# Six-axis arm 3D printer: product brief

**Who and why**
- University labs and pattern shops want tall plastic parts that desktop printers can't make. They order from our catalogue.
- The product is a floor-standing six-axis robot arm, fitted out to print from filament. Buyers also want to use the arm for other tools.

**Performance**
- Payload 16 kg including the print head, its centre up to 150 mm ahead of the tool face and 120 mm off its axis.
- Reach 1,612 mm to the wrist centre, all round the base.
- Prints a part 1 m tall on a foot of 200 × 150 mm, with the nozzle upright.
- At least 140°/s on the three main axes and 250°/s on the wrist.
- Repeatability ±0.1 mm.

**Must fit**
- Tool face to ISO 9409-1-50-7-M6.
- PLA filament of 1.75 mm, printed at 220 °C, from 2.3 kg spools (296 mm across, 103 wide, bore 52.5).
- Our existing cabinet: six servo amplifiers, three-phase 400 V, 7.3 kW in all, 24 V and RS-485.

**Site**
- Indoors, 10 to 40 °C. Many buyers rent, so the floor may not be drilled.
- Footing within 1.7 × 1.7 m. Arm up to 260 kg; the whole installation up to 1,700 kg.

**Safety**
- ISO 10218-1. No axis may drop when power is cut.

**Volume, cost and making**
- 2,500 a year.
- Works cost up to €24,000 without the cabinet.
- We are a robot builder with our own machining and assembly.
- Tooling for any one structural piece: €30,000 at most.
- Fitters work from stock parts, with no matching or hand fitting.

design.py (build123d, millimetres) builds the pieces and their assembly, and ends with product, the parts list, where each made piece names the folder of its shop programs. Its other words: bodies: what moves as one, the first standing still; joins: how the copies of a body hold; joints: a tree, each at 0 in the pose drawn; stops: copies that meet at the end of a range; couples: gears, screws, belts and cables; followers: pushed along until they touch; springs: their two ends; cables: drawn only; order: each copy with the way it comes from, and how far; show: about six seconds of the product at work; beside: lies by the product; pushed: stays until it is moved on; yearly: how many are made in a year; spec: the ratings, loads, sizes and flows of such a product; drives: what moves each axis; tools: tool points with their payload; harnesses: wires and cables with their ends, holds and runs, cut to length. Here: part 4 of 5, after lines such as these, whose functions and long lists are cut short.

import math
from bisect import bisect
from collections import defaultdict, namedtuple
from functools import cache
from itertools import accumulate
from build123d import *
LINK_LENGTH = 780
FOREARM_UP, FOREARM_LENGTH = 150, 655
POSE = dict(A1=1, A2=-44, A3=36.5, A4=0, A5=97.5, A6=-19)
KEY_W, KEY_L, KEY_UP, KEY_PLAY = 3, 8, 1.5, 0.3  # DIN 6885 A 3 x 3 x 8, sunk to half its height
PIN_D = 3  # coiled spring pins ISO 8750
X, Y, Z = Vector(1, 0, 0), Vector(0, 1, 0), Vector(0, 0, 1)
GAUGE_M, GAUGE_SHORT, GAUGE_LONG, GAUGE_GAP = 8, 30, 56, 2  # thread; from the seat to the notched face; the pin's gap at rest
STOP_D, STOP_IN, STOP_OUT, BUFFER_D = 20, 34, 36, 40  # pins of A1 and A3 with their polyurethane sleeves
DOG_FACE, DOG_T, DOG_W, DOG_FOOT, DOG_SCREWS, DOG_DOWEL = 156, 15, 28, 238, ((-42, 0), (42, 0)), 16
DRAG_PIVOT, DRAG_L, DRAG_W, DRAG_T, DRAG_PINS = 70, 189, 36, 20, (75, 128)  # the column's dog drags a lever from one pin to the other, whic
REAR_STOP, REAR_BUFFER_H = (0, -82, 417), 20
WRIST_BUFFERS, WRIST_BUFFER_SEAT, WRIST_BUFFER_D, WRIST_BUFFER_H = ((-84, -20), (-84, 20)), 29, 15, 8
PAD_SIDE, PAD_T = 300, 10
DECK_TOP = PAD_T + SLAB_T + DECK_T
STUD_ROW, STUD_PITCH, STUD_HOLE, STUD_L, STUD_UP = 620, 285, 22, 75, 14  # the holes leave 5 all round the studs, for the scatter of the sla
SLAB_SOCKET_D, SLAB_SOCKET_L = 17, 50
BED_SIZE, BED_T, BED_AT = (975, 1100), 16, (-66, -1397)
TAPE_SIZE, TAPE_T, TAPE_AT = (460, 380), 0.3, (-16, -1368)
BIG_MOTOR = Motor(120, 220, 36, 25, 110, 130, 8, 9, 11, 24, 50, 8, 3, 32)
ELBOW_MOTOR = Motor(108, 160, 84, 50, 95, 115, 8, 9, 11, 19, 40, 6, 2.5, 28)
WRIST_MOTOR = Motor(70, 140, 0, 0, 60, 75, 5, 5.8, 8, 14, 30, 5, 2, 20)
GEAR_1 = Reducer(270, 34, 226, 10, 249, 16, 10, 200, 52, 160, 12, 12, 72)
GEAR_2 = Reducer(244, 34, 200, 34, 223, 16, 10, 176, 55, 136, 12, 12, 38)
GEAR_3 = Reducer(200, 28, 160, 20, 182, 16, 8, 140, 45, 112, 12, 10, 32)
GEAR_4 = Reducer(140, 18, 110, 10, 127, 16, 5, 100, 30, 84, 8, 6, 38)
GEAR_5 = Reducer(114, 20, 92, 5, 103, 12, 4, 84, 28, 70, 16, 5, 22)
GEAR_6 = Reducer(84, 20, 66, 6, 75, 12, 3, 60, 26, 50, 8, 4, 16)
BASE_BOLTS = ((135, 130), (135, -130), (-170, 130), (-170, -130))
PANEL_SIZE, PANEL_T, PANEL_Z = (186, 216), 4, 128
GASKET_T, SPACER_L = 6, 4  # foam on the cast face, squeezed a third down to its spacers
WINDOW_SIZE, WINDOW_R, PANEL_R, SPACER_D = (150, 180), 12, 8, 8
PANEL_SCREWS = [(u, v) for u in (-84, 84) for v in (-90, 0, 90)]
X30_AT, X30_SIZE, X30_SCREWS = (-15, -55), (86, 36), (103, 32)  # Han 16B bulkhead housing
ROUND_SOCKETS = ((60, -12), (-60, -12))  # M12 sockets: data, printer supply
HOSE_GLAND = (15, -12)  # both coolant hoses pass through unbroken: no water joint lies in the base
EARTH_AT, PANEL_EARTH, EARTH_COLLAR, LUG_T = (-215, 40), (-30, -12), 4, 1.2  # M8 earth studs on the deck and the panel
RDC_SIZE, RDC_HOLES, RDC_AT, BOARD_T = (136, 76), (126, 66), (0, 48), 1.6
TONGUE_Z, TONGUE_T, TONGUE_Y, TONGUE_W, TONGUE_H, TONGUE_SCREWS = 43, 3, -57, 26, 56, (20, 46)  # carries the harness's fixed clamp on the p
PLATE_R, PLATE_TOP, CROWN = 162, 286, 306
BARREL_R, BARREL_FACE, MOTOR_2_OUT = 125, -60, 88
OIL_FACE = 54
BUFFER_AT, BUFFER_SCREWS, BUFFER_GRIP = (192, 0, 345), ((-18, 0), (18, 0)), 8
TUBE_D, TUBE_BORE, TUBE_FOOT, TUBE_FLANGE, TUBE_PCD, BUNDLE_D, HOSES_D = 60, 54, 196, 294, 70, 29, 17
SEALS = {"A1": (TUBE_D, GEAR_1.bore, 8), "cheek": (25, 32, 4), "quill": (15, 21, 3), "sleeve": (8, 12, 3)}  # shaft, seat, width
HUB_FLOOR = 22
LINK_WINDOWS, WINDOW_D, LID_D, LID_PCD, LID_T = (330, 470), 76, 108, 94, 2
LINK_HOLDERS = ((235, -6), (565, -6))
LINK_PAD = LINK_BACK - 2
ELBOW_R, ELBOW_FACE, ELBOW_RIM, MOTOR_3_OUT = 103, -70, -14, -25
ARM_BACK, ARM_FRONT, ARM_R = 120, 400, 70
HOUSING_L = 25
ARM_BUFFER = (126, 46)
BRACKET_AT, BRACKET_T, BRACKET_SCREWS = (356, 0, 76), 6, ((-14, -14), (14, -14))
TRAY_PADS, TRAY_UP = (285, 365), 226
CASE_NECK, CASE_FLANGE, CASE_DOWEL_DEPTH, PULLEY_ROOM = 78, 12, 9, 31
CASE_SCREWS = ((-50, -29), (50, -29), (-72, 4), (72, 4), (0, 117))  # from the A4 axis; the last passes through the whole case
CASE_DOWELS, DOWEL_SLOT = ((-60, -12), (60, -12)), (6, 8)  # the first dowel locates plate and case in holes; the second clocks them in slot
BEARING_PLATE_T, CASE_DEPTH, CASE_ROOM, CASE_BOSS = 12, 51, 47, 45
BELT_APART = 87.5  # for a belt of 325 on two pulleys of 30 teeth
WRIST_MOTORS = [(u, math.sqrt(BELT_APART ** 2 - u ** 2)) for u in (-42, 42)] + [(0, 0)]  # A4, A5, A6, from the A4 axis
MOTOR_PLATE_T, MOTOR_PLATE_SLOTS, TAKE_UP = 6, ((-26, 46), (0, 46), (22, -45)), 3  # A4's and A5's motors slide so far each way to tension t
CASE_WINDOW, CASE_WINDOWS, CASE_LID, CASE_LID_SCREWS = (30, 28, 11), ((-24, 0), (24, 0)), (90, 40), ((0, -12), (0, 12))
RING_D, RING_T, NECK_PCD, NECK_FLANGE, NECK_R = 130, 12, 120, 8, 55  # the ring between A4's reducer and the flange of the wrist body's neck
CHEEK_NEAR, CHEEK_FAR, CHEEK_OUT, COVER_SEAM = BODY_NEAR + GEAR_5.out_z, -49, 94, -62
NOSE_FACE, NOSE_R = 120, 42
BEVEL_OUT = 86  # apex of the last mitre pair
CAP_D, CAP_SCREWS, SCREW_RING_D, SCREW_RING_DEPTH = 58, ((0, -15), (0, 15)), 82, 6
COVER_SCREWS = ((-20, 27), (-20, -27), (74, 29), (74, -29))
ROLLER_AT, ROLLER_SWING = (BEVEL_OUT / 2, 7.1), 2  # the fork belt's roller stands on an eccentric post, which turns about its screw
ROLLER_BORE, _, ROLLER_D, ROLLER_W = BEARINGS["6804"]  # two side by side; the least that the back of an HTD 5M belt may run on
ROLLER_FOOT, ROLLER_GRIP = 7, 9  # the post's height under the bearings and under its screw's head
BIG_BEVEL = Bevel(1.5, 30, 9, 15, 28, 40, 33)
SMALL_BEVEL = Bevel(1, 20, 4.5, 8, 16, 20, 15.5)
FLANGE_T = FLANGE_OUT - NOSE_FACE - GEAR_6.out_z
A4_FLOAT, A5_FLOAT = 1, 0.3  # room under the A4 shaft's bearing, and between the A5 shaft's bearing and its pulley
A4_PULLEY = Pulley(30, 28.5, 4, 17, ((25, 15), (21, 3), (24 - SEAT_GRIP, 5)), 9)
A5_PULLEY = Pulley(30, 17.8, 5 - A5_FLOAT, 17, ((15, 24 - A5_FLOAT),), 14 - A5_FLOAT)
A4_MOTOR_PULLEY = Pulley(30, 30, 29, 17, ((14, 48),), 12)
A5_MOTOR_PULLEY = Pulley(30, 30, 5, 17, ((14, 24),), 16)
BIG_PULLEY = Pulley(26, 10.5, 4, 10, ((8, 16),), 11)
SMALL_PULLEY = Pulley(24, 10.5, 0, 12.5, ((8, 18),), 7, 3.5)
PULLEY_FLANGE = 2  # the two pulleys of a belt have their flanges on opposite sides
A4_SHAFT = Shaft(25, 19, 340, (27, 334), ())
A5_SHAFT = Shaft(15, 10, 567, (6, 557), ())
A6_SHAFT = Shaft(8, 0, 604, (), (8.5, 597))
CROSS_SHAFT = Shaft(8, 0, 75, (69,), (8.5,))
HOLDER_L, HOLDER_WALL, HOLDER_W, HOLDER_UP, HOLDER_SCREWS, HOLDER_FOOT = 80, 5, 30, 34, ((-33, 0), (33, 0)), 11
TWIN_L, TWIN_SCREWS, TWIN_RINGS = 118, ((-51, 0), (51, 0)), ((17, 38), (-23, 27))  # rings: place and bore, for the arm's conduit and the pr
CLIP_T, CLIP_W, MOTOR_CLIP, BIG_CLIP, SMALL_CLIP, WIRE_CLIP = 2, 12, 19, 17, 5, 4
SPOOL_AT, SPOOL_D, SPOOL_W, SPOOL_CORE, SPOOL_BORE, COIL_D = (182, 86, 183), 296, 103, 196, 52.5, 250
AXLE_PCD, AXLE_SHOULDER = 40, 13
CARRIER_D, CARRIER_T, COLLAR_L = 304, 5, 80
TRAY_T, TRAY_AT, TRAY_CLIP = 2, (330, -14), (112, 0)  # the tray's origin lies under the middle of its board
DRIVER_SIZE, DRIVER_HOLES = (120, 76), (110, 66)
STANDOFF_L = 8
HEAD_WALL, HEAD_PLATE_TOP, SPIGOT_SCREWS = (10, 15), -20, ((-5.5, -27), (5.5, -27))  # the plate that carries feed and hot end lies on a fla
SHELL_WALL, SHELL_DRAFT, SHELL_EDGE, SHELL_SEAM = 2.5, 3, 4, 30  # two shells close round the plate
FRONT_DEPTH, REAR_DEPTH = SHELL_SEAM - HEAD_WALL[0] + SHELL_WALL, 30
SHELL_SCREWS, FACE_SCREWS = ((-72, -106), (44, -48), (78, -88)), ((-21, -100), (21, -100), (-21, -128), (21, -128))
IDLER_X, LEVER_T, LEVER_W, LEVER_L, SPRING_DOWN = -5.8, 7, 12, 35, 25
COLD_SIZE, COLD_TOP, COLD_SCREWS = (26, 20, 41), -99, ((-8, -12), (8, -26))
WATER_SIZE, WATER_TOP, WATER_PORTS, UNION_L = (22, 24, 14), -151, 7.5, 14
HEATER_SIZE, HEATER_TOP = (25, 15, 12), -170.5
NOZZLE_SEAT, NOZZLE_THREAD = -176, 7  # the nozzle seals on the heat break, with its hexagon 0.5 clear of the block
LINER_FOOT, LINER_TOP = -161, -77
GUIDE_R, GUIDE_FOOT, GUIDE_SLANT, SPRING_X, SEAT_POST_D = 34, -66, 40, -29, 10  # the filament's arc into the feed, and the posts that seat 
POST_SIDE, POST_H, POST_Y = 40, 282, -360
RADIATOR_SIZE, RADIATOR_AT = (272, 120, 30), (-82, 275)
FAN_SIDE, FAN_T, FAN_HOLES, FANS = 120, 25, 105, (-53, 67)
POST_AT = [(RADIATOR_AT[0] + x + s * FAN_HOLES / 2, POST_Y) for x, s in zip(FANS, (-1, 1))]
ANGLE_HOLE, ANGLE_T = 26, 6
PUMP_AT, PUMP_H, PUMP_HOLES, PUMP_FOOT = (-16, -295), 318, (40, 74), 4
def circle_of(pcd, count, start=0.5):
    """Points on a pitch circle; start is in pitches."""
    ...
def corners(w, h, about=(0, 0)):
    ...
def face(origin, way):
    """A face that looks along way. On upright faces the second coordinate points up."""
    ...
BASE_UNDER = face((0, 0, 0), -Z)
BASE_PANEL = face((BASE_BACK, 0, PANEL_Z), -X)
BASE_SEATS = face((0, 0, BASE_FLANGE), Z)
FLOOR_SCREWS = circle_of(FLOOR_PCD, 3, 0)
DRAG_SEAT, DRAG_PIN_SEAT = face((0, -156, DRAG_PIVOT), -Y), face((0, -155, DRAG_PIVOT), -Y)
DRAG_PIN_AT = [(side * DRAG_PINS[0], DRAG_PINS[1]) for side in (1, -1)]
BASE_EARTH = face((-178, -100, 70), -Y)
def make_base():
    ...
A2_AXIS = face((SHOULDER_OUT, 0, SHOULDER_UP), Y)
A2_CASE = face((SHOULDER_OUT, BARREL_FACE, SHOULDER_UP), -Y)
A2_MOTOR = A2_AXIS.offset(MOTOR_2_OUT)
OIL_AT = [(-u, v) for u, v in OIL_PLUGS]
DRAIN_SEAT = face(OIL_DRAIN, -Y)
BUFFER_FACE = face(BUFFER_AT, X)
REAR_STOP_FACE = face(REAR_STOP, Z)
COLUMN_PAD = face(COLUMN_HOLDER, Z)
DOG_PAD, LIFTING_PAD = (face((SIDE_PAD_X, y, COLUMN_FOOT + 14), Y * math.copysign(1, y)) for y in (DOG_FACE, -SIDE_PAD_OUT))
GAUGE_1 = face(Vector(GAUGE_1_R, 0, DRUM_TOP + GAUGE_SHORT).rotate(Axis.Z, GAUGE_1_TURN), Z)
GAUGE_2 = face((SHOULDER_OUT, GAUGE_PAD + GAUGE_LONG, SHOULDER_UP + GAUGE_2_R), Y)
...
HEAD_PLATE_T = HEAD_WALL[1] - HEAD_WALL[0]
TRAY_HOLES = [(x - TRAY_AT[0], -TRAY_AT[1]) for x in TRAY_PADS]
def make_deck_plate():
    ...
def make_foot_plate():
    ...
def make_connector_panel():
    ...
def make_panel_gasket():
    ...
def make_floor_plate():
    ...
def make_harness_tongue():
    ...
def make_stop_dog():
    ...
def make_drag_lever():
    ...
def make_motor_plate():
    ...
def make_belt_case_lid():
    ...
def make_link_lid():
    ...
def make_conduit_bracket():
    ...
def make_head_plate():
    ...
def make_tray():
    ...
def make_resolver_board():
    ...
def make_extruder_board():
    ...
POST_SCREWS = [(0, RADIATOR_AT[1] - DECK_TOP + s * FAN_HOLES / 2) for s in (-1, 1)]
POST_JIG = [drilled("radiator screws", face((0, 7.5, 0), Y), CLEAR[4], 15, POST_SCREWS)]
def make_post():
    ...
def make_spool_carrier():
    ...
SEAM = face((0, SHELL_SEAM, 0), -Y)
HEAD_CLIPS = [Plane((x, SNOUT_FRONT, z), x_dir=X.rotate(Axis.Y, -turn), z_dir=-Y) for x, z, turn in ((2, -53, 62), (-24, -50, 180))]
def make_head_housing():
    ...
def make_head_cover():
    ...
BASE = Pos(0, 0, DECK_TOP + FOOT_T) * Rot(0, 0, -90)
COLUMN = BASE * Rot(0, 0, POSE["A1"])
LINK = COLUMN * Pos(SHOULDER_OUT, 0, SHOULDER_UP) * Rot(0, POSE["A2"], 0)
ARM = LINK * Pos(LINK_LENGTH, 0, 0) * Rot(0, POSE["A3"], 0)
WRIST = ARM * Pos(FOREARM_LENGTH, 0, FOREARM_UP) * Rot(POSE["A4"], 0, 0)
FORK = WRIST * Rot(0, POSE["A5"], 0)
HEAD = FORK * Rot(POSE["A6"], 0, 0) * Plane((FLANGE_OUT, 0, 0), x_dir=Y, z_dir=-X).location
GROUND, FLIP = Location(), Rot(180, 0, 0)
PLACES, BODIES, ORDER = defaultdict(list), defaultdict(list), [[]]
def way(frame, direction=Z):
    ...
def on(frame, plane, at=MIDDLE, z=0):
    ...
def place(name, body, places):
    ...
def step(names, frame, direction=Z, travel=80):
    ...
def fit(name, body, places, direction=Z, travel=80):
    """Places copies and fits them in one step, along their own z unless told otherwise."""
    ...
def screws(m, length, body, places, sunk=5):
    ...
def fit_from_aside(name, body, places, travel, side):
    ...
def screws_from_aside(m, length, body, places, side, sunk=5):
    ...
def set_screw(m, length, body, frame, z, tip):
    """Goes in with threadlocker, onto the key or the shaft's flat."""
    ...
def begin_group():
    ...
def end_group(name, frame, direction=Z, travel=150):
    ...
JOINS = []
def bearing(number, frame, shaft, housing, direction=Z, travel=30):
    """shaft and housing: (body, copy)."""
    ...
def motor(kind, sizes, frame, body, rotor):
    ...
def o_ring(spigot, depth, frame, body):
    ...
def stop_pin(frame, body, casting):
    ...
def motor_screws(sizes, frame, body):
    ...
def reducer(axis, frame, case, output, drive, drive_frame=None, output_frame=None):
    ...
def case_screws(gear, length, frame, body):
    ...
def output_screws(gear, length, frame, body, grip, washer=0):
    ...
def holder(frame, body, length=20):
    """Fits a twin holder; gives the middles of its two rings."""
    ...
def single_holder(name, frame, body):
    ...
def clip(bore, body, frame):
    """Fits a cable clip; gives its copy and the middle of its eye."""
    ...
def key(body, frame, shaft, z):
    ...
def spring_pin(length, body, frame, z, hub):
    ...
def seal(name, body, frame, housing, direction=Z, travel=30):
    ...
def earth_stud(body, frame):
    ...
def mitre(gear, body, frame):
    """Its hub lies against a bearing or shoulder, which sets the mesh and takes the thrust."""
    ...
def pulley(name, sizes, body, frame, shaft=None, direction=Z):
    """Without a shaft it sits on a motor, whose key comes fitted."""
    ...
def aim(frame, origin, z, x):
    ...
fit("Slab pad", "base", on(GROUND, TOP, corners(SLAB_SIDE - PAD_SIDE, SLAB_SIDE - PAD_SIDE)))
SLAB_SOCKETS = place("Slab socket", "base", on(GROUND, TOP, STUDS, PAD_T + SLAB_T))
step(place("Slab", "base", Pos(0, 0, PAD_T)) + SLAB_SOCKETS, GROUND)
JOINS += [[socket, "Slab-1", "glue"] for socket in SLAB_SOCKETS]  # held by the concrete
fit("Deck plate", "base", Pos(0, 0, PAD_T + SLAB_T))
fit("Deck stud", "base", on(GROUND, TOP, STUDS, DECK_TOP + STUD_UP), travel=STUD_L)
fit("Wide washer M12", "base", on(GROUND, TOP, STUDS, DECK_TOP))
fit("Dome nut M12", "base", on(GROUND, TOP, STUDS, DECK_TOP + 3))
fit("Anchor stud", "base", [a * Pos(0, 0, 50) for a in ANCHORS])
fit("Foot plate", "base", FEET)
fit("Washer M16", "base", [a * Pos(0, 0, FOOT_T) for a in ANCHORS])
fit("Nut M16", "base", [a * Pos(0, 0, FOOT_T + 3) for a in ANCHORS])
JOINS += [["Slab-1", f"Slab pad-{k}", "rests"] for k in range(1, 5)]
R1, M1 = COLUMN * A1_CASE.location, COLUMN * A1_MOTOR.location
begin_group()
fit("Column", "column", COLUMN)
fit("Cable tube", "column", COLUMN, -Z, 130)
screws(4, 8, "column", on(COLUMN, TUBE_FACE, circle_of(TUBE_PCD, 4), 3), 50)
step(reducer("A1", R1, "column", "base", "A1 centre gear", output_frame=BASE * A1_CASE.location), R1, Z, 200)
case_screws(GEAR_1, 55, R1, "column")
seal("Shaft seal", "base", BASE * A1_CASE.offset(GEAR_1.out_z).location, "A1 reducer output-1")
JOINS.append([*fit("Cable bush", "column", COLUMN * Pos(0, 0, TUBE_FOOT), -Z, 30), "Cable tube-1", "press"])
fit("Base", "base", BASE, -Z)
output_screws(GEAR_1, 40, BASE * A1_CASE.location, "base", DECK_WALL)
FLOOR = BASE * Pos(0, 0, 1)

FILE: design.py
fit("Floor plate", "base", FLOOR, -Z)
screws(5, 12, "base", on(FLOOR, BASE_UNDER, FLOOR_SCREWS))
for spot in on(BASE, DRAG_PIN_SEAT, DRAG_PIN_AT):
    stop_pin(spot, "base", "Base-1")
DRAG_SWING = math.degrees(math.atan2(*DRAG_PINS) - math.asin((DRAG_W + BUFFER_D) / 2 / math.hypot(*DRAG_PINS)))
DRAG, DOG = BASE * DRAG_SEAT.location, COLUMN * DOG_PAD.location
fit("Washer M16", "base", DRAG)
fit("Drag lever", "drag lever", DRAG * Pos(0, 0, 3.2) * Rot(0, 0, -DRAG_SWING))
fit("Lever shim", "base", DRAG * Pos(0, 0, DRAG_T + 3.5))
fit("Shoulder screw", "base", DRAG)
JOINS.append([*fit("Dowel 16x32", "column", DOG * Pos(0, 0, DOG_T - 32)), "Column-1", "press"])
fit("Stop dog", "column", DOG)
screws(10, 35, "column", on(DOG, TOP, DOG_SCREWS, DOG_T))
fit("Grease plug", "column", on(COLUMN, COLUMN_PLUGS.plane, COLUMN_PLUGS.at), travel=20)
end_group("turntable", GROUND)
for x, y in BASE_BOLTS:
    for name, z in (("Washer M20", 0), ("Bolt M20x45", 3)):
        fit_from_aside(name, "base", on(BASE, BASE_SEATS, [(x, y)], z), 60, way(BASE, Vector(x, y)))
fit("Cable grommet", "column", COLUMN * Pos(0, 0, CROWN), travel=30)
o_ring(BIG_MOTOR.spigot, 3, M1, "column")
begin_group()
motor("Main", BIG_MOTOR, M1, "column", "A1 rotor")
begin_group()
fit("A1 pinion", "A1 rotor", M1)
bearing("6908", M1 * Pos(0, 0, PINION_SEAT), ("A1 rotor", "A1 pinion-1"), ("column", None), Z, 80)  # floats in the column
end_group("pinion", M1, -Z)
screws(8, 25, "A1 rotor", M1 * SHAFT_END.plane.offset(PINION_WEB).location, 60)
end_group("A1 motor", M1)
motor_screws(BIG_MOTOR, M1, "column")
HOLD_COLUMN = holder(COLUMN * COLUMN_PAD.location, "column")
JOINS += [["Cable grommet-1", "Cable tube-1", "press"]]

# A2
R2, M2 = COLUMN * A2_CASE.location, COLUMN * A2_MOTOR.location
R2_OUT = LINK * face((0, BARREL_FACE, 0), -Y).location
fit("Buffer bar", "column", COLUMN, X)
screws(6, 20, "column", on(COLUMN, BUFFER_FACE, BUFFER_SCREWS, BUFFER_GRIP))
fit("Rear buffer", "column", COLUMN * REAR_STOP_FACE.location, travel=25)
o_ring(GEAR_2.spigot, GEAR_2.sink, R2, "column")
step(reducer("A2", R2, "column", "link", "A2 rotor", M2 * Pos(0, 0, BARREL_FACE - MOTOR_2_OUT) * FLIP, R2_OUT), R2, Z, 160)
case_screws(GEAR_2, 55, R2, "column")
o_ring(BIG_MOTOR.spigot, 3, M2, "column")
motor("Main", BIG_MOTOR, M2, "column", "A2 rotor")
motor_screws(BIG_MOTOR, M2, "column")
fit("Oil plug", "column", on(COLUMN, A2_AXIS, OIL_AT, OIL_FACE))
fit("Oil plug", "column", COLUMN * DRAIN_SEAT.location, travel=25)
fit("Link arm", "link", LINK, -Y)
output_screws(GEAR_2, 40, R2_OUT, "link", HUB_FLOOR, 2.5)
fit("Grease plug", "link", on(LINK, LINK_PLUGS.plane, LINK_PLUGS.at), travel=100)
fit("Link lid", "link", on(LINK, LINK_OUTER, [(x, 0) for x in LINK_WINDOWS]))
screws(5, 10, "link", on(LINK, LINK_OUTER, LID_SCREWS, LID_T))
HOLD_LINK = [holder(aim(LINK, (x, LINK_PAD, z), -Y, -Z), "link") for x, z in LINK_HOLDERS]

# A3
R3, M3 = ARM * A3_CASE.location, ARM * A3_MOTOR.location
R3_OUT = LINK * face((LINK_LENGTH, ELBOW_FACE, 0), -Y).location
begin_group()
fit("Arm housing", "arm", ARM)
o_ring(GEAR_3.spigot, GEAR_3.sink, R3, "arm")
step(reducer("A3", R3, "arm", "link", "A3 rotor", M3 * Pos(0, 0, ELBOW_FACE - MOTOR_3_OUT) * FLIP, R3_OUT), R3)
case_screws(GEAR_3, 45, R3, "arm")
stop_pin(on(ARM, A3_CASE, [ARM_BUFFER]), "arm", "Arm housing-1")
BRACKET = ARM * BRACKET_PAD.location
fit("Conduit bracket", "arm", BRACKET)
screws(6, 16, "arm", on(BRACKET, TOP, BRACKET_SCREWS, BRACKET_T))
HOLD_ARM, CLAMP_ARM = holder(BRACKET * ON_BRACKET[0], "arm", 16), single_holder("Conduit end holder", BRACKET * ON_BRACKET[1], "arm")
end_group("arm", ARM, Y)
output_screws(GEAR_3, 40, R3_OUT, "link", HUB_FLOOR, 2)
fit("Grease plug", "arm", on(ARM, ARM_PLUGS.plane, ARM_PLUGS.at), travel=40)
o_ring(ELBOW_MOTOR.spigot, 3, M3, "arm")
motor("Elbow", ELBOW_MOTOR, M3, "arm", "A3 rotor")
motor_screws(ELBOW_MOTOR, M3, "arm")

# The A4 reducer with its shaft; then the wrist body with the A5 reducer, whose two shafts slide through it
R4, R5 = ARM * ARM_NOSE.offset(HOUSING_L).location, WRIST * A5_CASE.location
A5_GEAR, A5_LINE, A6_LINE = aim(WRIST, (0, 0, 0), Y, -X), aim(WRIST, (0, 0, 0), -X, Y), aim(WRIST, (0, 0, 0), -X, -Y)
A4_FRONT = FOREARM_LENGTH - ARM_FRONT - HOUSING_L - 8
GAUGE_SIDE = Rot(0, 0, -90)  # A4's gauge and notch lie on the side away from the motors
RING = R4 * Pos(0, 0, GEAR_4.out_z) * GAUGE_SIDE
begin_group()
step(reducer("A4", R4, "arm", "wrist", "A4 shaft", output_frame=R4 * Rot(0, 0, 180 / GEAR_4.out_count)), R4)
begin_group()
fit("A4 shaft", "A4 shaft", A5_LINE * Pos(0, 0, A4_FRONT))
key("A4 shaft", A5_LINE, A4_SHAFT, A4_FRONT + A4_SHAFT.keys[0])
end_group("outer shaft", A5_LINE, Z, 60)
set_screw(4, 4, "A4 shaft", A5_LINE, A4_FRONT + A4_SHAFT.keys[0], A4_SHAFT.d / 2 + KEY_UP)
fit("Wrist housing", "arm", ARM * ARM_NOSE.location * GAUGE_SIDE, -Z, 360)
end_group("A4 gear", ARM, X, 360)
case_screws(GEAR_4, 55, R4, "arm")
fit("Output ring", "wrist", RING)
screws(6, 16, "wrist", on(RING, TOP, RING_SCREWS, RING_T - 6.5), 10)
JOINS.append([*fit("Dowel 6x14", "wrist", on(RING, TOP, RING_DOWEL, RING_T - 7)), "Output ring-1", "press"])
begin_group()
fit("Wrist body", "wrist", WRIST)
seal("Cheek seal", "wrist", WRIST * BODY_END.offset(-8).location, "Wrist body-1")
bearing("6805", WRIST * BODY_END.offset(-7).location, ("fork", None), ("wrist", "Wrist body-1"))  # floats on its sleeve
o_ring(GEAR_5.spigot, GEAR_5.sink, R5, "wrist")
begin_group()
step(reducer("A5", R5, "wrist", "fork", "A5 input", output_frame=FORK * A5_CASE.location), R5)
mitre(BIG_BEVEL, "A5 input", A5_GEAR)
end_group("A5 gear", R5)
case_screws(GEAR_5, 30, R5, "wrist")
o_ring(QUILL_D, QUILL_SINK, WRIST * NECK_FACE.location, "wrist")
begin_group()
fit("A5 shaft", "A5 shaft", A5_LINE * Pos(0, 0, BIG_BEVEL.fixing - A5_SHAFT.keys[0]))
key("A5 shaft", A5_LINE, A5_SHAFT, BIG_BEVEL.fixing)
mitre(BIG_BEVEL, "A5 shaft", A5_LINE)
bearing("688", A5_LINE * Pos(0, 0, 21), ("A6 shaft", "A6 shaft-1"), ("A5 shaft", "Large mitre gear-2"), -Z)
bearing("6802", A5_LINE * Pos(0, 0, BIG_BEVEL.back), ("A5 shaft", "A5 shaft-1"), ("wrist", "Quill-1"), Z, 600)
begin_group()
fit("Quill", "wrist", A5_LINE)
seal("Quill seal", "wrist", A5_LINE * Pos(0, 0, BIG_BEVEL.back + 9), "Quill-1", -Z)
end_group("quill", A5_LINE, Z, 600)
begin_group()
fit("A6 shaft", "A6 shaft", A6_LINE * Pos(0, 0, SMALL_BEVEL.fixing - A6_SHAFT.pins[0]))
mitre(SMALL_BEVEL, "A6 shaft", A6_LINE)
end_group("inner shaft", A6_LINE, -Z, 620)
JOINS.append([*fit("Steady bush", "A6 shaft", A6_LINE * Pos(0, 0, A6_SHAFT.length / 2), Z, 320), "A6 shaft-1", "press"])  # pushed on with a tube; it limits the A6 shaft's whirl
end_group("shafts", A5_LINE, Z, 220)
for plane, stop in zip(BODY_PLUGS, BODY_STOPS):
    fit("Grease plug", "wrist", WRIST * plane.location, travel=20)
    fit("Wrist buffer", "wrist", on(WRIST, stop, WRIST_BUFFERS), travel=20)
end_group("wrist", ARM, X, 450)
for at in NECK_SCREWS:
    screws_from_aside(5, 16, "wrist", [p * FLIP for p in on(WRIST, NECK_FACE, [at], -NECK_FLANGE)], way(WRIST * NECK_FACE.location, Vector(at)), 2)

# Belt drives and wrist motors
PLATE = ARM * ARM_REAR.offset(BEARING_PLATE_T).location
PLATE_BACK = FOREARM_LENGTH - ARM_BACK + BEARING_PLATE_T
A5_PULLEY_BACK = PLATE_BACK + sum(length for _, length in A4_PULLEY.bores) + A5_FLOAT
fit("Dowel 6x30", "arm", on(ARM, ARM_REAR, CASE_DOWELS, -10))
fit("Bearing plate", "arm", PLATE, Z, 100)
bearing("6805", PLATE * Pos(0, 0, -7), ("A4 shaft", "A4 shaft-1"), ("arm", None), Z, 100)  # floats in the plate
pulley("A4 pulley", A4_PULLEY, "A4 shaft", A5_LINE * Pos(0, 0, PLATE_BACK), A4_SHAFT)
bearing("6802", A5_LINE * Pos(0, 0, A5_PULLEY_BACK - A5_FLOAT - 5), ("A5 shaft", None), ("A4 shaft", "A4 pulley-1"), Z, 60)  # greased, it floats on the hardened shaft
BELTS = [PLATE * Rot(0, 0, math.degrees(math.atan2(v, u))) * Pos(0, 0, back - PLATE_BACK + p.hub_l + PULLEY_FLANGE + 0.5)
         for (u, v), back, p in zip(WRIST_MOTORS, (PLATE_BACK, A5_PULLEY_BACK), (A4_PULLEY, A5_PULLEY))]
fit("Motor belt", "arm", BELTS[0])
pulley("A5 pulley", A5_PULLEY, "A5 shaft", A5_LINE * Pos(0, 0, A5_PULLEY_BACK), A5_SHAFT)
fit("Motor belt", "arm", BELTS[1])
COUPLED = A6_LINE * Pos(0, 0, PLATE_BACK + COUPLING_BACK)
fit("Coupling", "A6 shaft", COUPLED)
spring_pin(24, "A6 shaft", COUPLED, COUPLING_PIN, "Coupling-1")
fit("Belt case", "arm", PLATE * Rot(0, 180, 0), -Z, 110)
screws(6, 35, "arm", on(PLATE, TOP, CASE_SCREWS[:4], CASE_FLANGE), 45)
screws(6, 65, "arm", on(PLATE, TOP, CASE_SCREWS[4:], CASE_DEPTH - 10))
M4, M5 = on(PLATE, TOP, WRIST_MOTORS[:2], CASE_DEPTH + MOTOR_PLATE_T)
M6 = PLATE * Pos(0, 0, CASE_DEPTH + CASE_BOSS)
# Each of these motors goes in at the foot of its slots. The slack belt is led onto its pulley through the window, where it is plucked as the plate is lifted and clamped
for axis, frame, sizes, turned, clamps in zip(("A4", "A5"), (M4, M5), (A4_MOTOR_PULLEY, A5_MOTOR_PULLEY), (Rot(0, 180, 0), Pos(0, 0, -MOTOR_PLATE_T)), MOTOR_PLATE_SCREWS):
    begin_group()
    motor("Wrist", WRIST_MOTOR, frame, "arm", f"{axis} rotor")
    pulley(f"{axis} motor pulley", sizes, f"{axis} rotor", frame * Pos(0, 0, -4) * FLIP)
    fit("Motor plate", "arm", frame * turned, Z if axis == "A4" else -Z)
    motor_screws(WRIST_MOTOR, frame, "arm")
    end_group(f"{axis} motor", frame)
    fit("Washer M5", "arm", on(PLATE, TOP, clamps, CASE_DEPTH + MOTOR_PLATE_T))
    screws(5, 16, "arm", on(PLATE, TOP, clamps, CASE_DEPTH + MOTOR_PLATE_T + 1))
CASE_ROOF = PLATE * Rot(0, 180, 0) * CASE_TOP.location
fit("Belt case lid", "arm", CASE_ROOF)
screws(4, 8, "arm", on(CASE_ROOF, TOP, CASE_LID_SCREWS, LID_T))
motor("Wrist", WRIST_MOTOR, M6, "arm", "A6 shaft")
motor_screws(WRIST_MOTOR, M6, "arm")
JOINS.append([*fit("Blanking plug", "arm", PLATE * Rot(0, 180, 0) * GREASE_HOLE.location, travel=20), "Belt case-1", "press"])

# Fork with the A6 drive
CROSS = [aim(FORK, (0, 0, 0), -Y, X) * Rot(0, 0, 180 + POSE["A5"]), aim(FORK, (BEVEL_OUT, 0, 0), -Y, -X)]
A6_GEAR, R6 = aim(FORK, (BEVEL_OUT, 0, 0), X, -Y), FORK * A6_CASE.location
FLANGE = HEAD * Pos(0, 0, FLANGE_T) * FLIP
fit("Fork", "fork", FORK, X, 130)
CAP = FORK * CHEEK_FACE.offset(CHEEK_NEAR - 2 - CHEEK_OUT).location
fit("Cheek cap", "fork", CAP)
screws(4, 25, "fork", on(FORK, CHEEK_FACE, CAP_SCREWS, -4.5))
output_screws(GEAR_5, 25, FORK * A5_CASE.location, "fork", CHEEK_OUT - SCREW_RING_DEPTH - CHEEK_NEAR)
for k, (body, frame, spot) in enumerate(zip(("A6 cross shaft", "A6 bevel shaft"), CROSS, on(FORK, COVER_FACE, SLEEVES, COVER_SEAM)), 1):
    begin_group()
    fit("Bearing sleeve", "fork", spot)
    seal("Sleeve seal", "fork", spot * Pos(0, 0, SMALL_BEVEL.back + 9), f"Bearing sleeve-{k}", -Z)
    for z, direction in ((SMALL_BEVEL.back, -Z), (-COVER_SEAM - 2, Z)):
        bearing("688", frame * Pos(0, 0, z), (body, f"Cross shaft-{k}"), ("fork", f"Bearing sleeve-{k}"), direction)
    fit("Cross shaft", body, frame * Pos(0, 0, SMALL_BEVEL.fixing - CROSS_SHAFT.pins[0]))
    mitre(SMALL_BEVEL, body, frame)
    end_group(body, frame)
screws(3, 10, "fork", on(FORK, COVER_FACE, SLEEVE_SCREWS, 3))
pulley("Large fork pulley", BIG_PULLEY, "A6 cross shaft", CROSS[0] * Pos(0, 0, 3 - COVER_SEAM), CROSS_SHAFT)
fit("Fork belt", "fork", FORK * COVER_FACE.offset(3.5 + BIG_PULLEY.hub_l + PULLEY_FLANGE).location)
pulley("Small fork pulley", SMALL_PULLEY, "A6 bevel shaft", CROSS[1] * Pos(0, 0, 3 + SMALL_PULLEY.bores[0][1] - COVER_SEAM) * FLIP, CROSS_SHAFT, -Z)
ROLLER = FORK * COVER_FACE.location * Pos(*ROLLER_AT)
fit("Roller post", "fork", ROLLER)
screws(4, 16, "fork", on(FORK, COVER_FACE, ROLLER_SCREW, ROLLER_GRIP), 15)
for k, z in enumerate((ROLLER_FOOT, ROLLER_FOOT + ROLLER_W), 1):
    bearing("6804", ROLLER * Pos(0, 0, z), ("fork", "Roller post-1"), (f"belt roller {k}", None))
fit("Belt cover", "fork", FORK, -Y)
screws(4, 25, "fork", on(FORK, COVER_FACE, COVER_SCREWS, 18))
o_ring(GEAR_6.spigot, GEAR_6.sink, R6, "fork")
begin_group()
step(reducer("A6", R6, "fork", "head", "A6 input", A6_GEAR * Pos(0, 0, NOSE_FACE - BEVEL_OUT), FLANGE * Pos(0, 0, -GEAR_6.out_z)), R6)
mitre(SMALL_BEVEL, "A6 input", A6_GEAR)
end_group("A6 gear", R6)
case_screws(GEAR_6, 25, R6, "fork")
fit("Tool flange", "head", FLANGE)
screws(4, 16, "head", on(FLANGE, TOP, circle_of(GEAR_6.out_pcd, GEAR_6.out_count), FLANGE_T - 4.5))
for plane in FORK_PLUGS:
    fit("Grease plug", "fork", FORK * plane.location, travel=12)

# Gauge cartridges and bonding studs. The A4 holder's screws are sealed with lacquer once the arm is calibrated
GAUGE_4 = RING * face((0, -RING_D / 2 - GAUGE_SHORT, RING_T / 2), -Y).location
fit("A4 gauge holder", "arm", GAUGE_4, travel=30)
screws(4, 35, "arm", on(GAUGE_4, TOP, GAUGE_4_HOLES))
for body, frame in (("column", COLUMN * GAUGE_1.location), ("arm", GAUGE_4)):
    fit("Gauge cartridge", body, frame, travel=GAUGE_SHORT + 6)
for body, frame in (("column", COLUMN * GAUGE_2.location), ("arm", ARM * GAUGE_3.location), ("fork", FORK * GAUGE_5.location)):
    fit("Long gauge cartridge", body, frame, travel=GAUGE_LONG + 6)
BONDS = {body: earth_stud(body, frame * plane.location) for body, frame, plane in (("column", COLUMN, COLUMN_EARTH), ("link", LINK, LINK_EARTH), ("arm", ARM, ARM_EARTH))}

# Printer electrics and spool
TRAY = ARM * Pos(*TRAY_AT, TRAY_UP)
DRIVER = TRAY * Pos(0, 0, TRAY_T + STANDOFF_L)
begin_group()
fit("Tray", "arm", TRAY)
CLIP_TRAY = clip(SMALL_CLIP, "arm", TRAY * Pos(*TRAY_CLIP, TRAY_T) * Rot(0, 0, -90))
fit("Nut M4", "arm", TRAY * Pos(*TRAY_CLIP) * FLIP)
fit("Standoff", "arm", on(TRAY, TOP, corners(*DRIVER_HOLES), TRAY_T))
fit("Nut M3", "arm", [p * FLIP for p in on(TRAY, TOP, corners(*DRIVER_HOLES))])
end_group("tray", TRAY)
screws(6, 12, "arm", on(TRAY, TOP, TRAY_HOLES, TRAY_T))
fit("Extruder board", "arm", DRIVER)
screws(3, 6, "arm", on(DRIVER, TOP, corners(*DRIVER_HOLES), BOARD_T))
SPOOL = ARM * SPOOL_PAD.location
SPOOL_FOOT = AXLE_SHOULDER + 1 + CARRIER_T
DRAG_SPRING, DRAG_FOOT = (1.6, 22, 17), SPOOL_FOOT + SPOOL_W + 3  # wire, outside, fitted length
fit("Spool axle", "arm", SPOOL)
screws(6, 16, "arm", on(SPOOL, TOP, circle_of(AXLE_PCD, 4), 6))
fit("Friction washer", "arm", SPOOL * Pos(0, 0, AXLE_SHOULDER), travel=160)
fit("Spool carrier", "spool", SPOOL * Pos(0, 0, AXLE_SHOULDER + 1), travel=160)
step(place("Spool", "spool", SPOOL * Pos(0, 0, SPOOL_FOOT)) + place("Filament coil", "spool", SPOOL * Pos(0, 0, SPOOL_FOOT + 5)), SPOOL, Z, 160)
fit("Spool washer", "arm", SPOOL * Pos(0, 0, SPOOL_FOOT + SPOOL_W))
fit("Drag spring", "arm", SPOOL * Pos(0, 0, DRAG_FOOT))
fit("Washer M12", "arm", SPOOL * Pos(0, 0, DRAG_FOOT + DRAG_SPRING[2]))
fit("Lock nut M12", "arm", SPOOL * Pos(0, 0, DRAG_FOOT + DRAG_SPRING[2] + 2.5))

# Print head
FEED = HEAD * FEED_FACE.location
STEPPER = FEED * Pos(0, 0, HEAD_WALL[0] - HEAD_WALL[1]) * Rot(0, 180, 0)
HEAD_PLATE = HEAD * HEAD_FACE.location
PIVOT = HEAD_PLATE * Pos(*PIVOT_AT)
IDLER = PIVOT * Pos(*IDLER_AT, LEVER_T + 0.5)
IDLER_SPRING = (0.9, 5, PIVOT_AT[0] - 3 - SPRING_X)
SEAT_POSTS = {"Guide post": HEAD_PLATE * Pos(*GUIDE_AT) * Rot(0, 0, 90 + GUIDE_SLANT), "Spring post": HEAD_PLATE * Pos(*SPRING_AT)}
GUIDE_SEAT, SPRING_SEAT = (post * cuts[0].plane.offset(-cuts[0].depth).location for post, cuts in zip(SEAT_POSTS.values(), (GUIDE_POST_CUTS, SPRING_POST_CUTS)))
WATER, HEATER = HEAD * Pos(0, 0, WATER_TOP), HEAD * Pos(0, 0, HEATER_TOP) * Rot(0, 0, -90)
fit("Dowel 6x18", "head", on(HEAD, TOP, FLANGE_HOLES[:1], FLANGE_T - 18), -Z)  # tapped home in the flange's H7 hole
fit("Head adapter", "head", HEAD, -Z)
screws(6, 16, "head", [p * FLIP for p in on(HEAD, TOP, FLANGE_HOLES[1::2], -7)])
begin_group()
fit("Head plate", "head", HEAD_PLATE * Pos(0, 0, -HEAD_PLATE_T))
for name, post in SEAT_POSTS.items():
    JOINS.append([*fit(name, "head", post, travel=20), "Head plate-1", "press"])
begin_group()
step(place("Feed motor", "head", STEPPER) + place("Feed motor rotor", "feed", STEPPER), STEPPER)
WHEEL = STEPPER * Pos(0, 0, -12) * FLIP
fit("Feed wheel", "feed", WHEEL)
set_screw(3, 3, "feed", WHEEL, 9.5, 2)
end_group("feed motor", STEPPER)
screws(3, 8, "head", on(HEAD_PLATE, TOP, FEED_SCREWS))
fit("Idler spring", "head", SPRING_SEAT, Z, 4)
begin_group()
fit("Idler lever", "lever", PIVOT * Pos(0, 0, LEVER_T + 0.5))
fit("Shim", "lever", IDLER)
bearing("623", IDLER * Pos(0, 0, 0.5), ("lever", None), ("idler", None))
screws(3, 10, "lever", IDLER * Pos(0, 0, 4.5))
fit("Pivot bush", "head", PIVOT)
end_group("idler", FEED)
screws(3, 20, "head", PIVOT * Pos(0, 0, LEVER_T + 4))
begin_group()
fit("Cold block", "head", HEAD * Pos(0, 0, COLD_TOP))
fit("Guide fitting", "head", HEAD * Pos(0, 0, COLD_TOP))
fit("Heat break", "head", HEAD, -Z)
fit("Set screw M4x6", "head", HEAD * Pos(0, 0, COLD_TOP) * COLD_CLAMP.location)
JOINS.append([*fit("Liner", "head", HEAD, travel=90), "Guide fitting-1", "press"])  # gripped by the fitting's collet
fit("Water block", "head", WATER, -Z)
fit("Water plug", "head", WATER * WATER_BACK.location)
fit("Hose fitting", "head", on(WATER, WATER_SIDE, WATER_AT))
fit("Heater block", "head", HEATER, -Z)
fit("Nozzle", "head", HEAD * Pos(0, 0, NOZZLE_SEAT - NOZZLE_THREAD) * FLIP)
for name, (plane, d) in CARTRIDGES.items():
    fit(name, "head", HEATER * plane.location)
    fit("Set screw M3x3", "head", HEATER * Pos(plane.origin.X, 0, plane.origin.Z - d / 2 - 3) * FLIP)
end_group("hot end", FEED)
screws(3, 12, "head", [p * FLIP for p in on(HEAD_PLATE, TOP, BLOCK_SCREWS, -HEAD_PLATE_T)])
end_group("head", HEAD, -Z, 40)
screws(5, 16, "head", [p * FLIP for p in on(HEAD_PLATE, TOP, SPIGOT_SCREWS, -HEAD_PLATE_T)])
begin_group()
fit("Head housing", "head", HEAD)
for spot in [HEAD * plane.location for plane in HEAD_CLIPS] + [p * FLIP for p in on(HEAD, SEAM, SHELL_SCREWS)]:
    JOINS.append([*fit("Insert M4", "head", spot, travel=20), "Head housing-1", "press"])  # knurled and set hot
end_group("front shell", HEAD, -Y)
screws(3, 8, "head", on(HEAD_PLATE, TOP, FACE_SCREWS, SHELL_WALL))
CLIP_HOSES, CLIP_WIRES = (clip(bore, "head", HEAD * plane.location) for bore, plane in zip((BIG_CLIP, SMALL_CLIP), HEAD_CLIPS))
CLIP_CASE = clip(MOTOR_CLIP, "arm", PLATE * Rot(0, 180, 0) * CASE_CLIP.location)
CLIP_SIDE, CLIP_FOREARM = clip(WIRE_CLIP, "arm", ARM * ARM_CLIP.location), clip(BIG_CLIP, "arm", ARM * HOSE_CLIP.location)
CLIP_NECK = clip(BIG_CLIP, "wrist", WRIST * NECK_CLIP.location)
CLIP_COLUMN = clip(WIRE_CLIP, "column", COLUMN * COLUMN_CLIP.location)

ARM_WIRED = ORDER[-1][-1]["put"][0]
for (body, (_, stud)), lugs in zip(BONDS.items(), (2, 2, 1)):
    fit("Nut M5", body, stud * Pos(0, 0, EARTH_COLLAR + lugs * LUG_T), travel=15)
JOINS += [["Dowel 6x30-1", "Arm housing-1", "press"], ["Dowel 6x30-2", "Arm housing-1", "press"]]

# Connector panel with the resolver board and the harness's fixed clamp. It is wired and clamped outside the base, and slides in like a drawer;
# the A1 loop is its service length. Its fittings come with their seals; standoffs and earth stud go in with thread sealant
PANEL = BASE * BASE_PANEL.offset(SPACER_L).location
fit("Panel gasket", "base", BASE * BASE_PANEL.location)
fit("Panel spacer", "base", on(BASE, BASE_PANEL, PANEL_SCREWS))
RDC = PANEL * Pos(*RDC_AT, -STANDOFF_L) * Rot(0, 180, 0)
EARTHS = [PANEL * Pos(*PANEL_EARTH, PANEL_T), BASE * BASE_EARTH.location, Pos(*EARTH_AT, DECK_TOP)]
TONGUE = BASE * Pos(0, 0, TONGUE_Z)
begin_group()
fit("Connector panel", "base", PANEL)
fit("Earth stud", "base", EARTHS[0])
fit("Nut M8", "base", PANEL * Pos(*PANEL_EARTH, -LUG_T) * FLIP)
fit("Motor connector", "base", PANEL * Pos(*X30_AT, PANEL_T))
screws(4, 8, "base", on(PANEL, TOP, corners(*X30_SCREWS, X30_AT), PANEL_T + 4))
fit("Panel socket", "base", on(PANEL, TOP, ROUND_SOCKETS, PANEL_T))
fit("Hose gland", "base", PANEL * Pos(*HOSE_GLAND, PANEL_T))
fit("Gland nut", "base", PANEL * Pos(*HOSE_GLAND) * FLIP)
fit("Panel nut", "base", [p * FLIP for p in on(PANEL, TOP, ROUND_SOCKETS)])
fit("Standoff", "base", on(RDC, TOP, corners(*RDC_HOLES), -STANDOFF_L))
fit("Resolver board", "base", RDC)
screws(3, 6, "base", on(RDC, TOP, corners(*RDC_HOLES), BOARD_T))
fit("Harness tongue", "base", TONGUE, X)
screws(5, 8, "base", [p * FLIP for p in on(PANEL, TOP, TONGUE_ON_PANEL, -TONGUE_T)])
CLAMP_BASE = single_holder("Bundle clamp", TONGUE * ON_TONGUE, "base")
end_group("panel", PANEL, Z, 210)
screws(5, 16, "base", on(PANEL, TOP, PANEL_SCREWS, PANEL_T))
for stud in EARTHS[1:]:
    fit("Earth stud", "base", stud, travel=30)
for stud, lugs in zip(EARTHS, (1, 2, 1)):
    fit("Nut M8", "base", stud * Pos(0, 0, EARTH_COLLAR + lugs * LUG_T), travel=30)

# Cooling unit
CLIPS_DECK = [clip(bore, "base", Pos(*at, DECK_TOP)) for bore, at in zip((BIG_CLIP, BIG_CLIP, SMALL_CLIP, SMALL_CLIP), DECK_CLIPS)]
RADIATOR = face((RADIATOR_AT[0], POST_Y - POST_SIDE / 2, RADIATOR_AT[1]), -Y).location
POSTS = on(GROUND, TOP, POST_AT, DECK_TOP)
FAN_FRAMES = on(RADIATOR, TOP, [(x, 0) for x in FANS], RADIATOR_SIZE[2])
PUMP = Pos(*PUMP_AT, DECK_TOP)
step(place("Pump", "base", PUMP) + place("Reservoir", "base", PUMP * Pos(0, 0, 140)) + place("Reservoir cap", "base", PUMP * Pos(0, 0, PUMP_H - 12)), PUMP, -Y, 250)
screws(4, 10, "base", on(PUMP, TOP, corners(*PUMP_HOLES), PUMP_FOOT))
begin_group()
fit("Post", "base", POSTS)
for side in (Y, -Y):
    spots = [post * face(side * POST_SIDE / 2, side).location for post in POSTS]
    fit("Slot nut", "base", [spot * Pos(0, ANGLE_HOLE) for spot in spots], Y, POST_H)
    fit("Angle foot", "base", spots, travel=20)
    screws(6, 16, "base", [spot * Pos(0, ANGLE_HOLE, ANGLE_T) for spot in spots], 40)
fit("Post cap", "base", [post * Pos(0, 0, POST_H) for post in POSTS])
end_group("posts", GROUND, -Y, 140)
POST_SIDES = ([-200, 0, 0], [200, 0, 0])
for pair, side in zip((ANGLE_SCREWS[:2], ANGLE_SCREWS[2:]), POST_SIDES):
    screws_from_aside(6, 16, "base", on(GROUND, TOP, pair, DECK_TOP + ANGLE_T), side, 40)
fit("Radiator", "base", RADIATOR)
for post, side in zip(POSTS, POST_SIDES):
    screws_from_aside(4, 35, "base", on(post, POST_JIG[0].plane, POST_SCREWS), side, 20)
for k, frame in enumerate(FAN_FRAMES, 1):
    step(place("Fan frame", "base", frame) + place("Fan rotor", f"fan {k}", frame), frame)
screws(4, 30, "base", on(RADIATOR, TOP, FAN_SCREWS, RADIATOR_SIZE[2] + FAN_T))
JOINS += [[f"Post cap-{k}", f"Post-{k}", "press"] for k in (1, 2)]

# The head is closed over its return hose
fit("Head cover", "head", HEAD, Y, 60)
screws(4, 10, "head", [p * FLIP for p in on(HEAD, SEAM, SHELL_SCREWS, -SHELL_WALL)], REAR_DEPTH)

# Bed and workpiece
fit("Bed", "base", Pos(*BED_AT))
fit("Bed wedge", "base", Pos(BED_AT[0] + BED_SIZE[0] / 2, -1140))
fit("Bed tape", "base", Pos(*TAPE_AT, BED_T))
fit("Blade", "base", Pos(HEAD.position.X, HEAD.position.Y, BED_T + TAPE_T), -Y, 300)
JOINS += [["Bed tape-1", "Bed-1", "glue"], ["Blade-1", "Bed tape-1", "rests"]]


def copies(name, piece):
    return [spot * piece for spot in PLACES[name]]


if __name__ == "__main__":
    assembly = Compound(children=[
        *copies("Slab pad", make_mat(PAD_SIDE, PAD_SIDE, PAD_T)),  # Slab pad
        *copies("Slab socket", make_ring(12, SLAB_SOCKET_D, SLAB_SOCKET_L, -SLAB_SOCKET_L)),  # Slab socket
        *copies("Slab", make_slab()),  # Slab
        *copies("Deck plate", make_deck_plate()),  # Deck plate
        *copies("Deck stud", make_ring(0, 12, STUD_L, -STUD_L)),  # Deck stud
        *copies("Washer M12", make_ring(13, 24, 2.5)),  # Washer M12
        *copies("Wide washer M12", make_ring(13, 37, 3)),  # Wide washer M12
        *copies("Dome nut M12", make_nut(12, 9.6, dome=True)),  # Dome nut M12
        *copies("Anchor stud", make_ring(0, 16, 75, -75)),  # Anchor stud
        *copies("Foot plate", make_foot_plate()),  # Foot plate
        *copies("Washer M16", make_ring(17, 30, 3)),  # Washer M16
        *copies("Nut M16", make_nut(16, 14.8)),  # Nut M16
        *copies("Column", make_column()),  # Column
        *copies("Cable tube", make_cable_tube()),  # Cable tube
        *copies("A1 reducer case", make_reducer_case(GEAR_1)),  # A1 reducer case
        *copies("A1 reducer output", make_reducer_output(GEAR_1)),  # A1 reducer output
        *copies("A1 reducer input", make_reducer_input(GEAR_1)),  # A1 reducer input
        *copies("Shaft seal", make_shaft_seal(*SEALS["A1"])),  # Shaft seal
        *copies("Cable bush", make_cable_bush()),  # Cable bush
        *copies("Base", make_base()),  # Base
        *copies("Floor plate", make_floor_plate()),  # Floor plate
        *copies("Conduit holder", make_holder(TWIN_RINGS, TWIN_L, TWIN_SCREWS)),  # Conduit holder
        *copies("Conduit end holder", make_holder(((0, TWIN_RINGS[0][1]),), HOLDER_L, HOLDER_SCREWS)),  # Conduit end holder
        *copies("Bundle clamp", make_holder(((0, BUNDLE_D),), HOLDER_L, HOLDER_SCREWS)),  # Bundle clamp
        *copies("Drag lever", make_drag_lever()),  # Drag lever
        *copies("Shoulder screw", make_shoulder_screw()),  # Shoulder screw
        *copies("Dowel 16x32", make_ring(0, DOG_DOWEL, 32)),  # Dowel 16x32
        *copies("Stop dog", make_stop_dog()),  # Stop dog
        *copies("Washer M20", make_ring(21, 37, 3)),  # Washer M20
        *copies("Bolt M20x45", make_hex_bolt(20, 45)),  # Bolt M20x45
        *copies("Cable grommet", make_grommet()),  # Cable grommet
        *copies("O-ring 106x2", make_o_ring(106)),  # O-ring 106x2
        *copies("Main motor case", make_motor_case(BIG_MOTOR)),  # Main motor case
        *copies("Main motor stator", make_stator(BIG_MOTOR)),  # Main motor stator
        *copies("Main motor brake", make_brake(BIG_MOTOR)),  # Main motor brake
        *copies("Main motor resolver", make_resolver(BIG_MOTOR)),  # Main motor resolver
        *copies("Main motor bearing", make_motor_bearing(BIG_MOTOR)),  # Main motor bearing
        *copies("Main motor rotor", make_rotor(BIG_MOTOR)),  # Main motor rotor
        *copies("A1 pinion", make_a1_pinion()),  # A1 pinion
        *copies("Bearing 6908 inner ring", make_pinion_bearing_ring(True)),  # Bearing 6908 inner ring
        *copies("Bearing 6908 outer ring", make_pinion_bearing_ring(False)),  # Bearing 6908 outer ring
        *copies("Buffer bar", make_buffer_bar()),  # Buffer bar
        *copies("Stop pin", make_ring(0, STOP_D, STOP_IN + STOP_OUT, -STOP_IN)),  # Stop pin
        *copies("Buffer", make_ring(STOP_D - 0.5, BUFFER_D, STOP_OUT)),  # Buffer
        *copies("Rear buffer", make_fitting(10, 12, BUFFER_D, REAR_BUFFER_H)),  # Rear buffer
        *copies("O-ring 196x2", make_o_ring(196)),  # O-ring 196x2
        *copies("A2 reducer case", make_reducer_case(GEAR_2)),  # A2 reducer case
        *copies("A2 reducer output", make_reducer_output(GEAR_2)),  # A2 reducer output
        *copies("A2 reducer input", make_reducer_input(GEAR_2)),  # A2 reducer input
        *copies("Oil plug", make_plug(16, 12, 21)),  # Oil plug
        *copies("Link arm", make_link_arm()),  # Link arm
        *copies("Grease plug", make_plug(10, 8, 14)),  # Grease plug
        *copies("Link lid", make_link_lid()),  # Link lid
        *copies("Arm housing", make_arm_housing()),  # Arm housing
        *copies("O-ring 156x2", make_o_ring(156)),  # O-ring 156x2
        *copies("A3 reducer case", make_reducer_case(GEAR_3)),  # A3 reducer case
        *copies("A3 reducer output", make_reducer_output(GEAR_3)),  # A3 reducer output
        *copies("A3 reducer input", make_reducer_input(GEAR_3)),  # A3 reducer input
        *copies("Conduit bracket", make_conduit_bracket()),  # Conduit bracket
        *copies("Washer M10", make_ring(10.5, 20, 2)),  # Washer M10
        *copies("O-ring 91x2", make_o_ring(91)),  # O-ring 91x2
        *copies("Elbow motor case", make_motor_case(ELBOW_MOTOR)),  # Elbow motor case
        *copies("Elbow motor stator", make_stator(ELBOW_MOTOR)),  # Elbow motor stator
        *copies("Elbow motor brake", make_brake(ELBOW_MOTOR)),  # Elbow motor brake
        *copies("Elbow motor resolver", make_resolver(ELBOW_MOTOR)),  # Elbow motor resolver
        *copies("Elbow motor bearing", make_motor_bearing(ELBOW_MOTOR)),  # Elbow motor bearing
        *copies("Elbow motor rotor", make_rotor(ELBOW_MOTOR)),  # Elbow motor rotor
        *copies("Wrist body", make_wrist_body()),  # Wrist body
        *copies("Cheek seal", make_shaft_seal(*SEALS["cheek"])),  # Cheek seal
        *copies("Wrist buffer", make_fitting(4, 6, WRIST_BUFFER_D, WRIST_BUFFER_H)),  # Wrist buffer
        *copies("Bearing 6805 inner ring", make_inner_ring("6805")),  # Bearing 6805 inner ring
        *copies("Bearing 6805 outer ring", make_outer_ring("6805")),  # Bearing 6805 outer ring
        *copies("O-ring 88x2", make_o_ring(88)),  # O-ring 88x2
        *copies("A5 reducer case", make_reducer_case(GEAR_5)),  # A5 reducer case
        *copies("A5 reducer output", make_reducer_output(GEAR_5)),  # A5 reducer output
        *copies("A5 reducer input", make_reducer_input(GEAR_5)),  # A5 reducer input
        *copies("Large mitre gear", make_mitre_gear(BIG_BEVEL)),  # Large mitre gear
        *copies("A5 shaft", make_shaft(A5_SHAFT)),  # A5 shaft
        *copies("Steady bush", make_steady_bush()),  # Steady bush
        *copies("Key", make_key()),  # Key
        *copies("Spring pin 3x16", make_ring(0, PIN_D, 16)),  # Spring pin 3x16
        *copies("Spring pin 3x24", make_ring(0, PIN_D, 24)),  # Spring pin 3x24
        *copies("Bearing 688 inner ring", make_inner_ring("688")),  # Bearing 688 inner ring
        *copies("Bearing 688 outer ring", make_outer_ring("688")),  # Bearing 688 outer ring
        *copies("Bearing 6802 inner ring", make_inner_ring("6802")),  # Bearing 6802 inner ring
        *copies("Bearing 6802 outer ring", make_outer_ring("6802")),  # Bearing 6802 outer ring
        *copies("Quill", make_quill()),  # Quill
        *copies("Quill seal", make_shaft_seal(*SEALS["quill"])),  # Quill seal
        *copies("A6 shaft", make_shaft(A6_SHAFT)),  # A6 shaft
        *copies("Small mitre gear", make_mitre_gear(SMALL_BEVEL)),  # Small mitre gear
        *copies("A4 reducer case", make_reducer_case(GEAR_4)),  # A4 reducer case
        *copies("A4 reducer output", make_reducer_output(GEAR_4)),  # A4 reducer output
        *copies("A4 reducer input", make_reducer_input(GEAR_4)),  # A4 reducer input
        *copies("Output ring", make_output_ring()),  # Output ring
        *copies("A4 shaft", make_shaft(A4_SHAFT)),  # A4 shaft

        *copies("Wrist housing", make_wrist_housing()),  # Wrist housing
        *copies("Dowel 6x30", make_ring(0, 6, 30)),  # Dowel 6x30
        *copies("Bearing plate", make_bearing_plate()),  # Bearing plate
        *copies("A4 pulley", make_pulley(A4_PULLEY)),  # A4 pulley
        *copies("Motor belt", make_belt(A4_PULLEY, A4_MOTOR_PULLEY, BELT_APART, 15)),  # Motor belt
        *copies("A5 pulley", make_pulley(A5_PULLEY)),  # A5 pulley
        *copies("Coupling", make_coupling()),  # Coupling
        *copies("Belt case", make_belt_case()),  # Belt case
        *copies("Motor plate", make_motor_plate()),  # Motor plate
        *copies("Washer M5", make_ring(5.3, 10, 1)),  # Washer M5
        *copies("Belt case lid", make_belt_case_lid()),  # Belt case lid
        *copies("Wrist motor case", make_motor_case(WRIST_MOTOR)),  # Wrist motor case
        *copies("Wrist motor stator", make_stator(WRIST_MOTOR)),  # Wrist motor stator
        *copies("Wrist motor brake", make_brake(WRIST_MOTOR)),  # Wrist motor brake
        *copies("Wrist motor resolver", make_resolver(WRIST_MOTOR)),  # Wrist motor resolver
        *copies("Wrist motor bearing", make_motor_bearing(WRIST_MOTOR)),  # Wrist motor bearing
        *copies("Wrist motor rotor", make_rotor(WRIST_MOTOR)),  # Wrist motor rotor
        *copies("A4 motor pulley", make_pulley(A4_MOTOR_PULLEY)),  # A4 motor pulley
        *copies("A5 motor pulley", make_pulley(A5_MOTOR_PULLEY)),  # A5 motor pulley
        *copies("Blanking plug", make_fitting(8.1, 5, 11, 1.5)),  # Blanking plug
        *copies("Fork", make_fork()),  # Fork
        *copies("Cheek cap", make_cheek_cap()),  # Cheek cap
        *copies("Bearing sleeve", make_bearing_sleeve()),  # Bearing sleeve
        *copies("Sleeve seal", make_shaft_seal(*SEALS["sleeve"])),  # Sleeve seal
        *copies("Cross shaft", make_shaft(CROSS_SHAFT)),  # Cross shaft
        *copies("Large fork pulley", make_pulley(BIG_PULLEY)),  # Large fork pulley
        *copies("Roller post", make_roller_post()),  # Roller post
        *copies("Bearing 6804 inner ring", make_inner_ring("6804")),  # Bearing 6804 inner ring
        *copies("Bearing 6804 outer ring", make_outer_ring("6804")),  # Bearing 6804 outer ring
        *copies("Fork belt", make_belt(BIG_PULLEY, SMALL_PULLEY, BEVEL_OUT, 9, ROLLER_AT)),  # Fork belt
        *copies("Small fork pulley", make_pulley(SMALL_PULLEY)),  # Small fork pulley
        *copies("Belt cover", make_belt_cover()),  # Belt cover
        *copies("O-ring 62x2", make_o_ring(62)),  # O-ring 62x2
        *copies("A6 reducer case", make_reducer_case(GEAR_6)),  # A6 reducer case
        *copies("A6 reducer output", make_reducer_output(GEAR_6)),  # A6 reducer output
        *copies("A6 reducer input", make_reducer_input(GEAR_6)),  # A6 reducer input
        *copies("Tool flange", make_tool_flange()),  # Tool flange
        *copies("A4 gauge holder", make_a4_gauge_holder()),  # A4 gauge holder
        *copies("Gauge cartridge", make_gauge_cartridge(GAUGE_SHORT)),  # Gauge cartridge
        *copies("Long gauge cartridge", make_gauge_cartridge(GAUGE_LONG)),  # Long gauge cartridge
        *copies("Bonding stud", make_fitting(5, 8, 5, 13, across=10)),  # Bonding stud
        *copies("Nut M5", make_nut(5, 4.7)),  # Nut M5
        *copies("Tray", make_tray()),  # Tray
        *copies("Cable clip 5", make_clip(SMALL_CLIP)),  # Cable clip 5
        *copies("Nut M4", make_nut(4, 3.2)),  # Nut M4
        *copies("Standoff", make_fitting(3, 5, 5, STANDOFF_L, across=5.5, socket=6)),  # Standoff
        *copies("Nut M3", make_nut(3, 2.4)),  # Nut M3
        *copies("Extruder board", make_extruder_board()),  # Extruder board
        *copies("Spool axle", make_spool_axle()),  # Spool axle
        *copies("Friction washer", make_ring(16, 24, 1)),  # Friction washer
        *copies("Spool carrier", make_spool_carrier()),  # Spool carrier
        *copies("Spool", make_spool()),  # Spool
        *copies("Filament coil", make_ring(SPOOL_CORE, COIL_D, SPOOL_W - 11)),  # Filament coil
        *copies("Spool washer", make_spool_washer()),  # Spool washer
        *copies("Drag spring", make_spring(*DRAG_SPRING)),  # Drag spring
        *copies("Lock nut M12", make_nut(12, 10.8, collar=3.6)),  # Lock nut M12
        *copies("Dowel 6x14", make_ring(0, 6, 14)),  # Dowel 6x14
        *copies("Dowel 6x18", make_ring(0, 6, 18)),  # Dowel 6x18
        *copies("Head adapter", make_head_adapter()),  # Head adapter
        *copies("Head plate", make_head_plate()),  # Head plate
        *copies("Guide post", make_guide_post()),  # Guide post
        *copies("Spring post", make_spring_post()),  # Spring post
        *copies("Head housing", make_head_housing()),  # Head housing
        *copies("Head cover", make_head_cover()),  # Head cover
        *copies("Feed motor", make_stepper()),  # Feed motor
        *copies("Feed motor rotor", make_stepper_rotor()),  # Feed motor rotor
        *copies("Feed wheel", make_feed_wheel()),  # Feed wheel
        *copies("Idler spring", make_spring(*IDLER_SPRING)),  # Idler spring
        *copies("Idler lever", make_idler_lever()),  # Idler lever
        *copies("Shim", make_ring(3, 5, 0.5)),  # Shim
        *copies("Lever shim", make_ring(16.1, 22, 1.5)),  # Lever shim
        *copies("Bearing 623 inner ring", make_inner_ring("623")),  # Bearing 623 inner ring
        *copies("Bearing 623 outer ring", make_outer_ring("623")),  # Bearing 623 outer ring
        *copies("Pivot bush", make_pivot_bush()),  # Pivot bush
        *copies("Cold block", make_cold_block()),  # Cold block
        *copies("Guide fitting", make_fitting(6, 5, 8, 11, 4, 9)),  # Guide fitting
        *copies("Heat break", make_heat_break()),  # Heat break
        *copies("Liner", make_ring(2, 4, LINER_TOP - LINER_FOOT, LINER_FOOT)),  # Liner
        *copies("Water block", make_water_block()),  # Water block
        *copies("Water plug", make_plug(5, 3, 7)),  # Water plug
        *copies("Hose fitting", make_fitting(5, 4, 11, UNION_L, 2.5)),  # Hose fitting
        *copies("Heater block", make_heater_block()),  # Heater block
        *copies("Nozzle", make_nozzle()),  # Nozzle
        *copies("Thermal fuse", make_ring(0, 4, 14, -12)),  # Thermal fuse
        *copies("Heater cartridge", make_ring(0, 6, 15, -13)),  # Heater cartridge
        *copies("Thermistor", make_ring(0, 3, 15, -13)),  # Thermistor
        *copies("Insert M4", make_ring(4, 5, 8, -8)),  # Insert M4
        *copies("Cable clip 4", make_clip(WIRE_CLIP)),  # Cable clip 4
        *copies("Cable clip 17", make_clip(BIG_CLIP)),  # Cable clip 17
        *copies("Cable clip 19", make_clip(MOTOR_CLIP)),  # Cable clip 19
        *copies("Panel gasket", make_panel_gasket()),  # Panel gasket
        *copies("Panel spacer", make_ring(5.3, SPACER_D, SPACER_L)),  # Panel spacer
        *copies("Connector panel", make_connector_panel()),  # Connector panel
        *copies("Earth stud", make_fitting(8, 12, 8, 16, across=17)),  # Earth stud
        *copies("Nut M8", make_nut(8, 6.8)),  # Nut M8
        *copies("Motor connector", make_motor_connector()),  # Motor connector
        *copies("Panel socket", make_fitting(16, 12, 14, 14, across=19)),  # Panel socket
        *copies("Hose gland", make_fitting(25, 10, 26, 20, 16.5, 28)),  # Hose gland
        *copies("Harness tongue", make_harness_tongue()),  # Harness tongue
        *copies("Panel nut", make_panel_nut(16)),  # Panel nut
        *copies("Gland nut", make_panel_nut(25)),  # Gland nut
        *copies("Resolver board", make_resolver_board()),  # Resolver board
        *copies("Pump", make_pump()),  # Pump
        *copies("Reservoir", make_ring(44, 50, PUMP_H - 152)),  # Reservoir
        *copies("Reservoir cap", make_reservoir_cap()),  # Reservoir cap
        *copies("Post", make_post()),  # Post
        *copies("Slot nut", make_slot_nut()),  # Slot nut
        *copies("Angle foot", make_angle_foot()),  # Angle foot
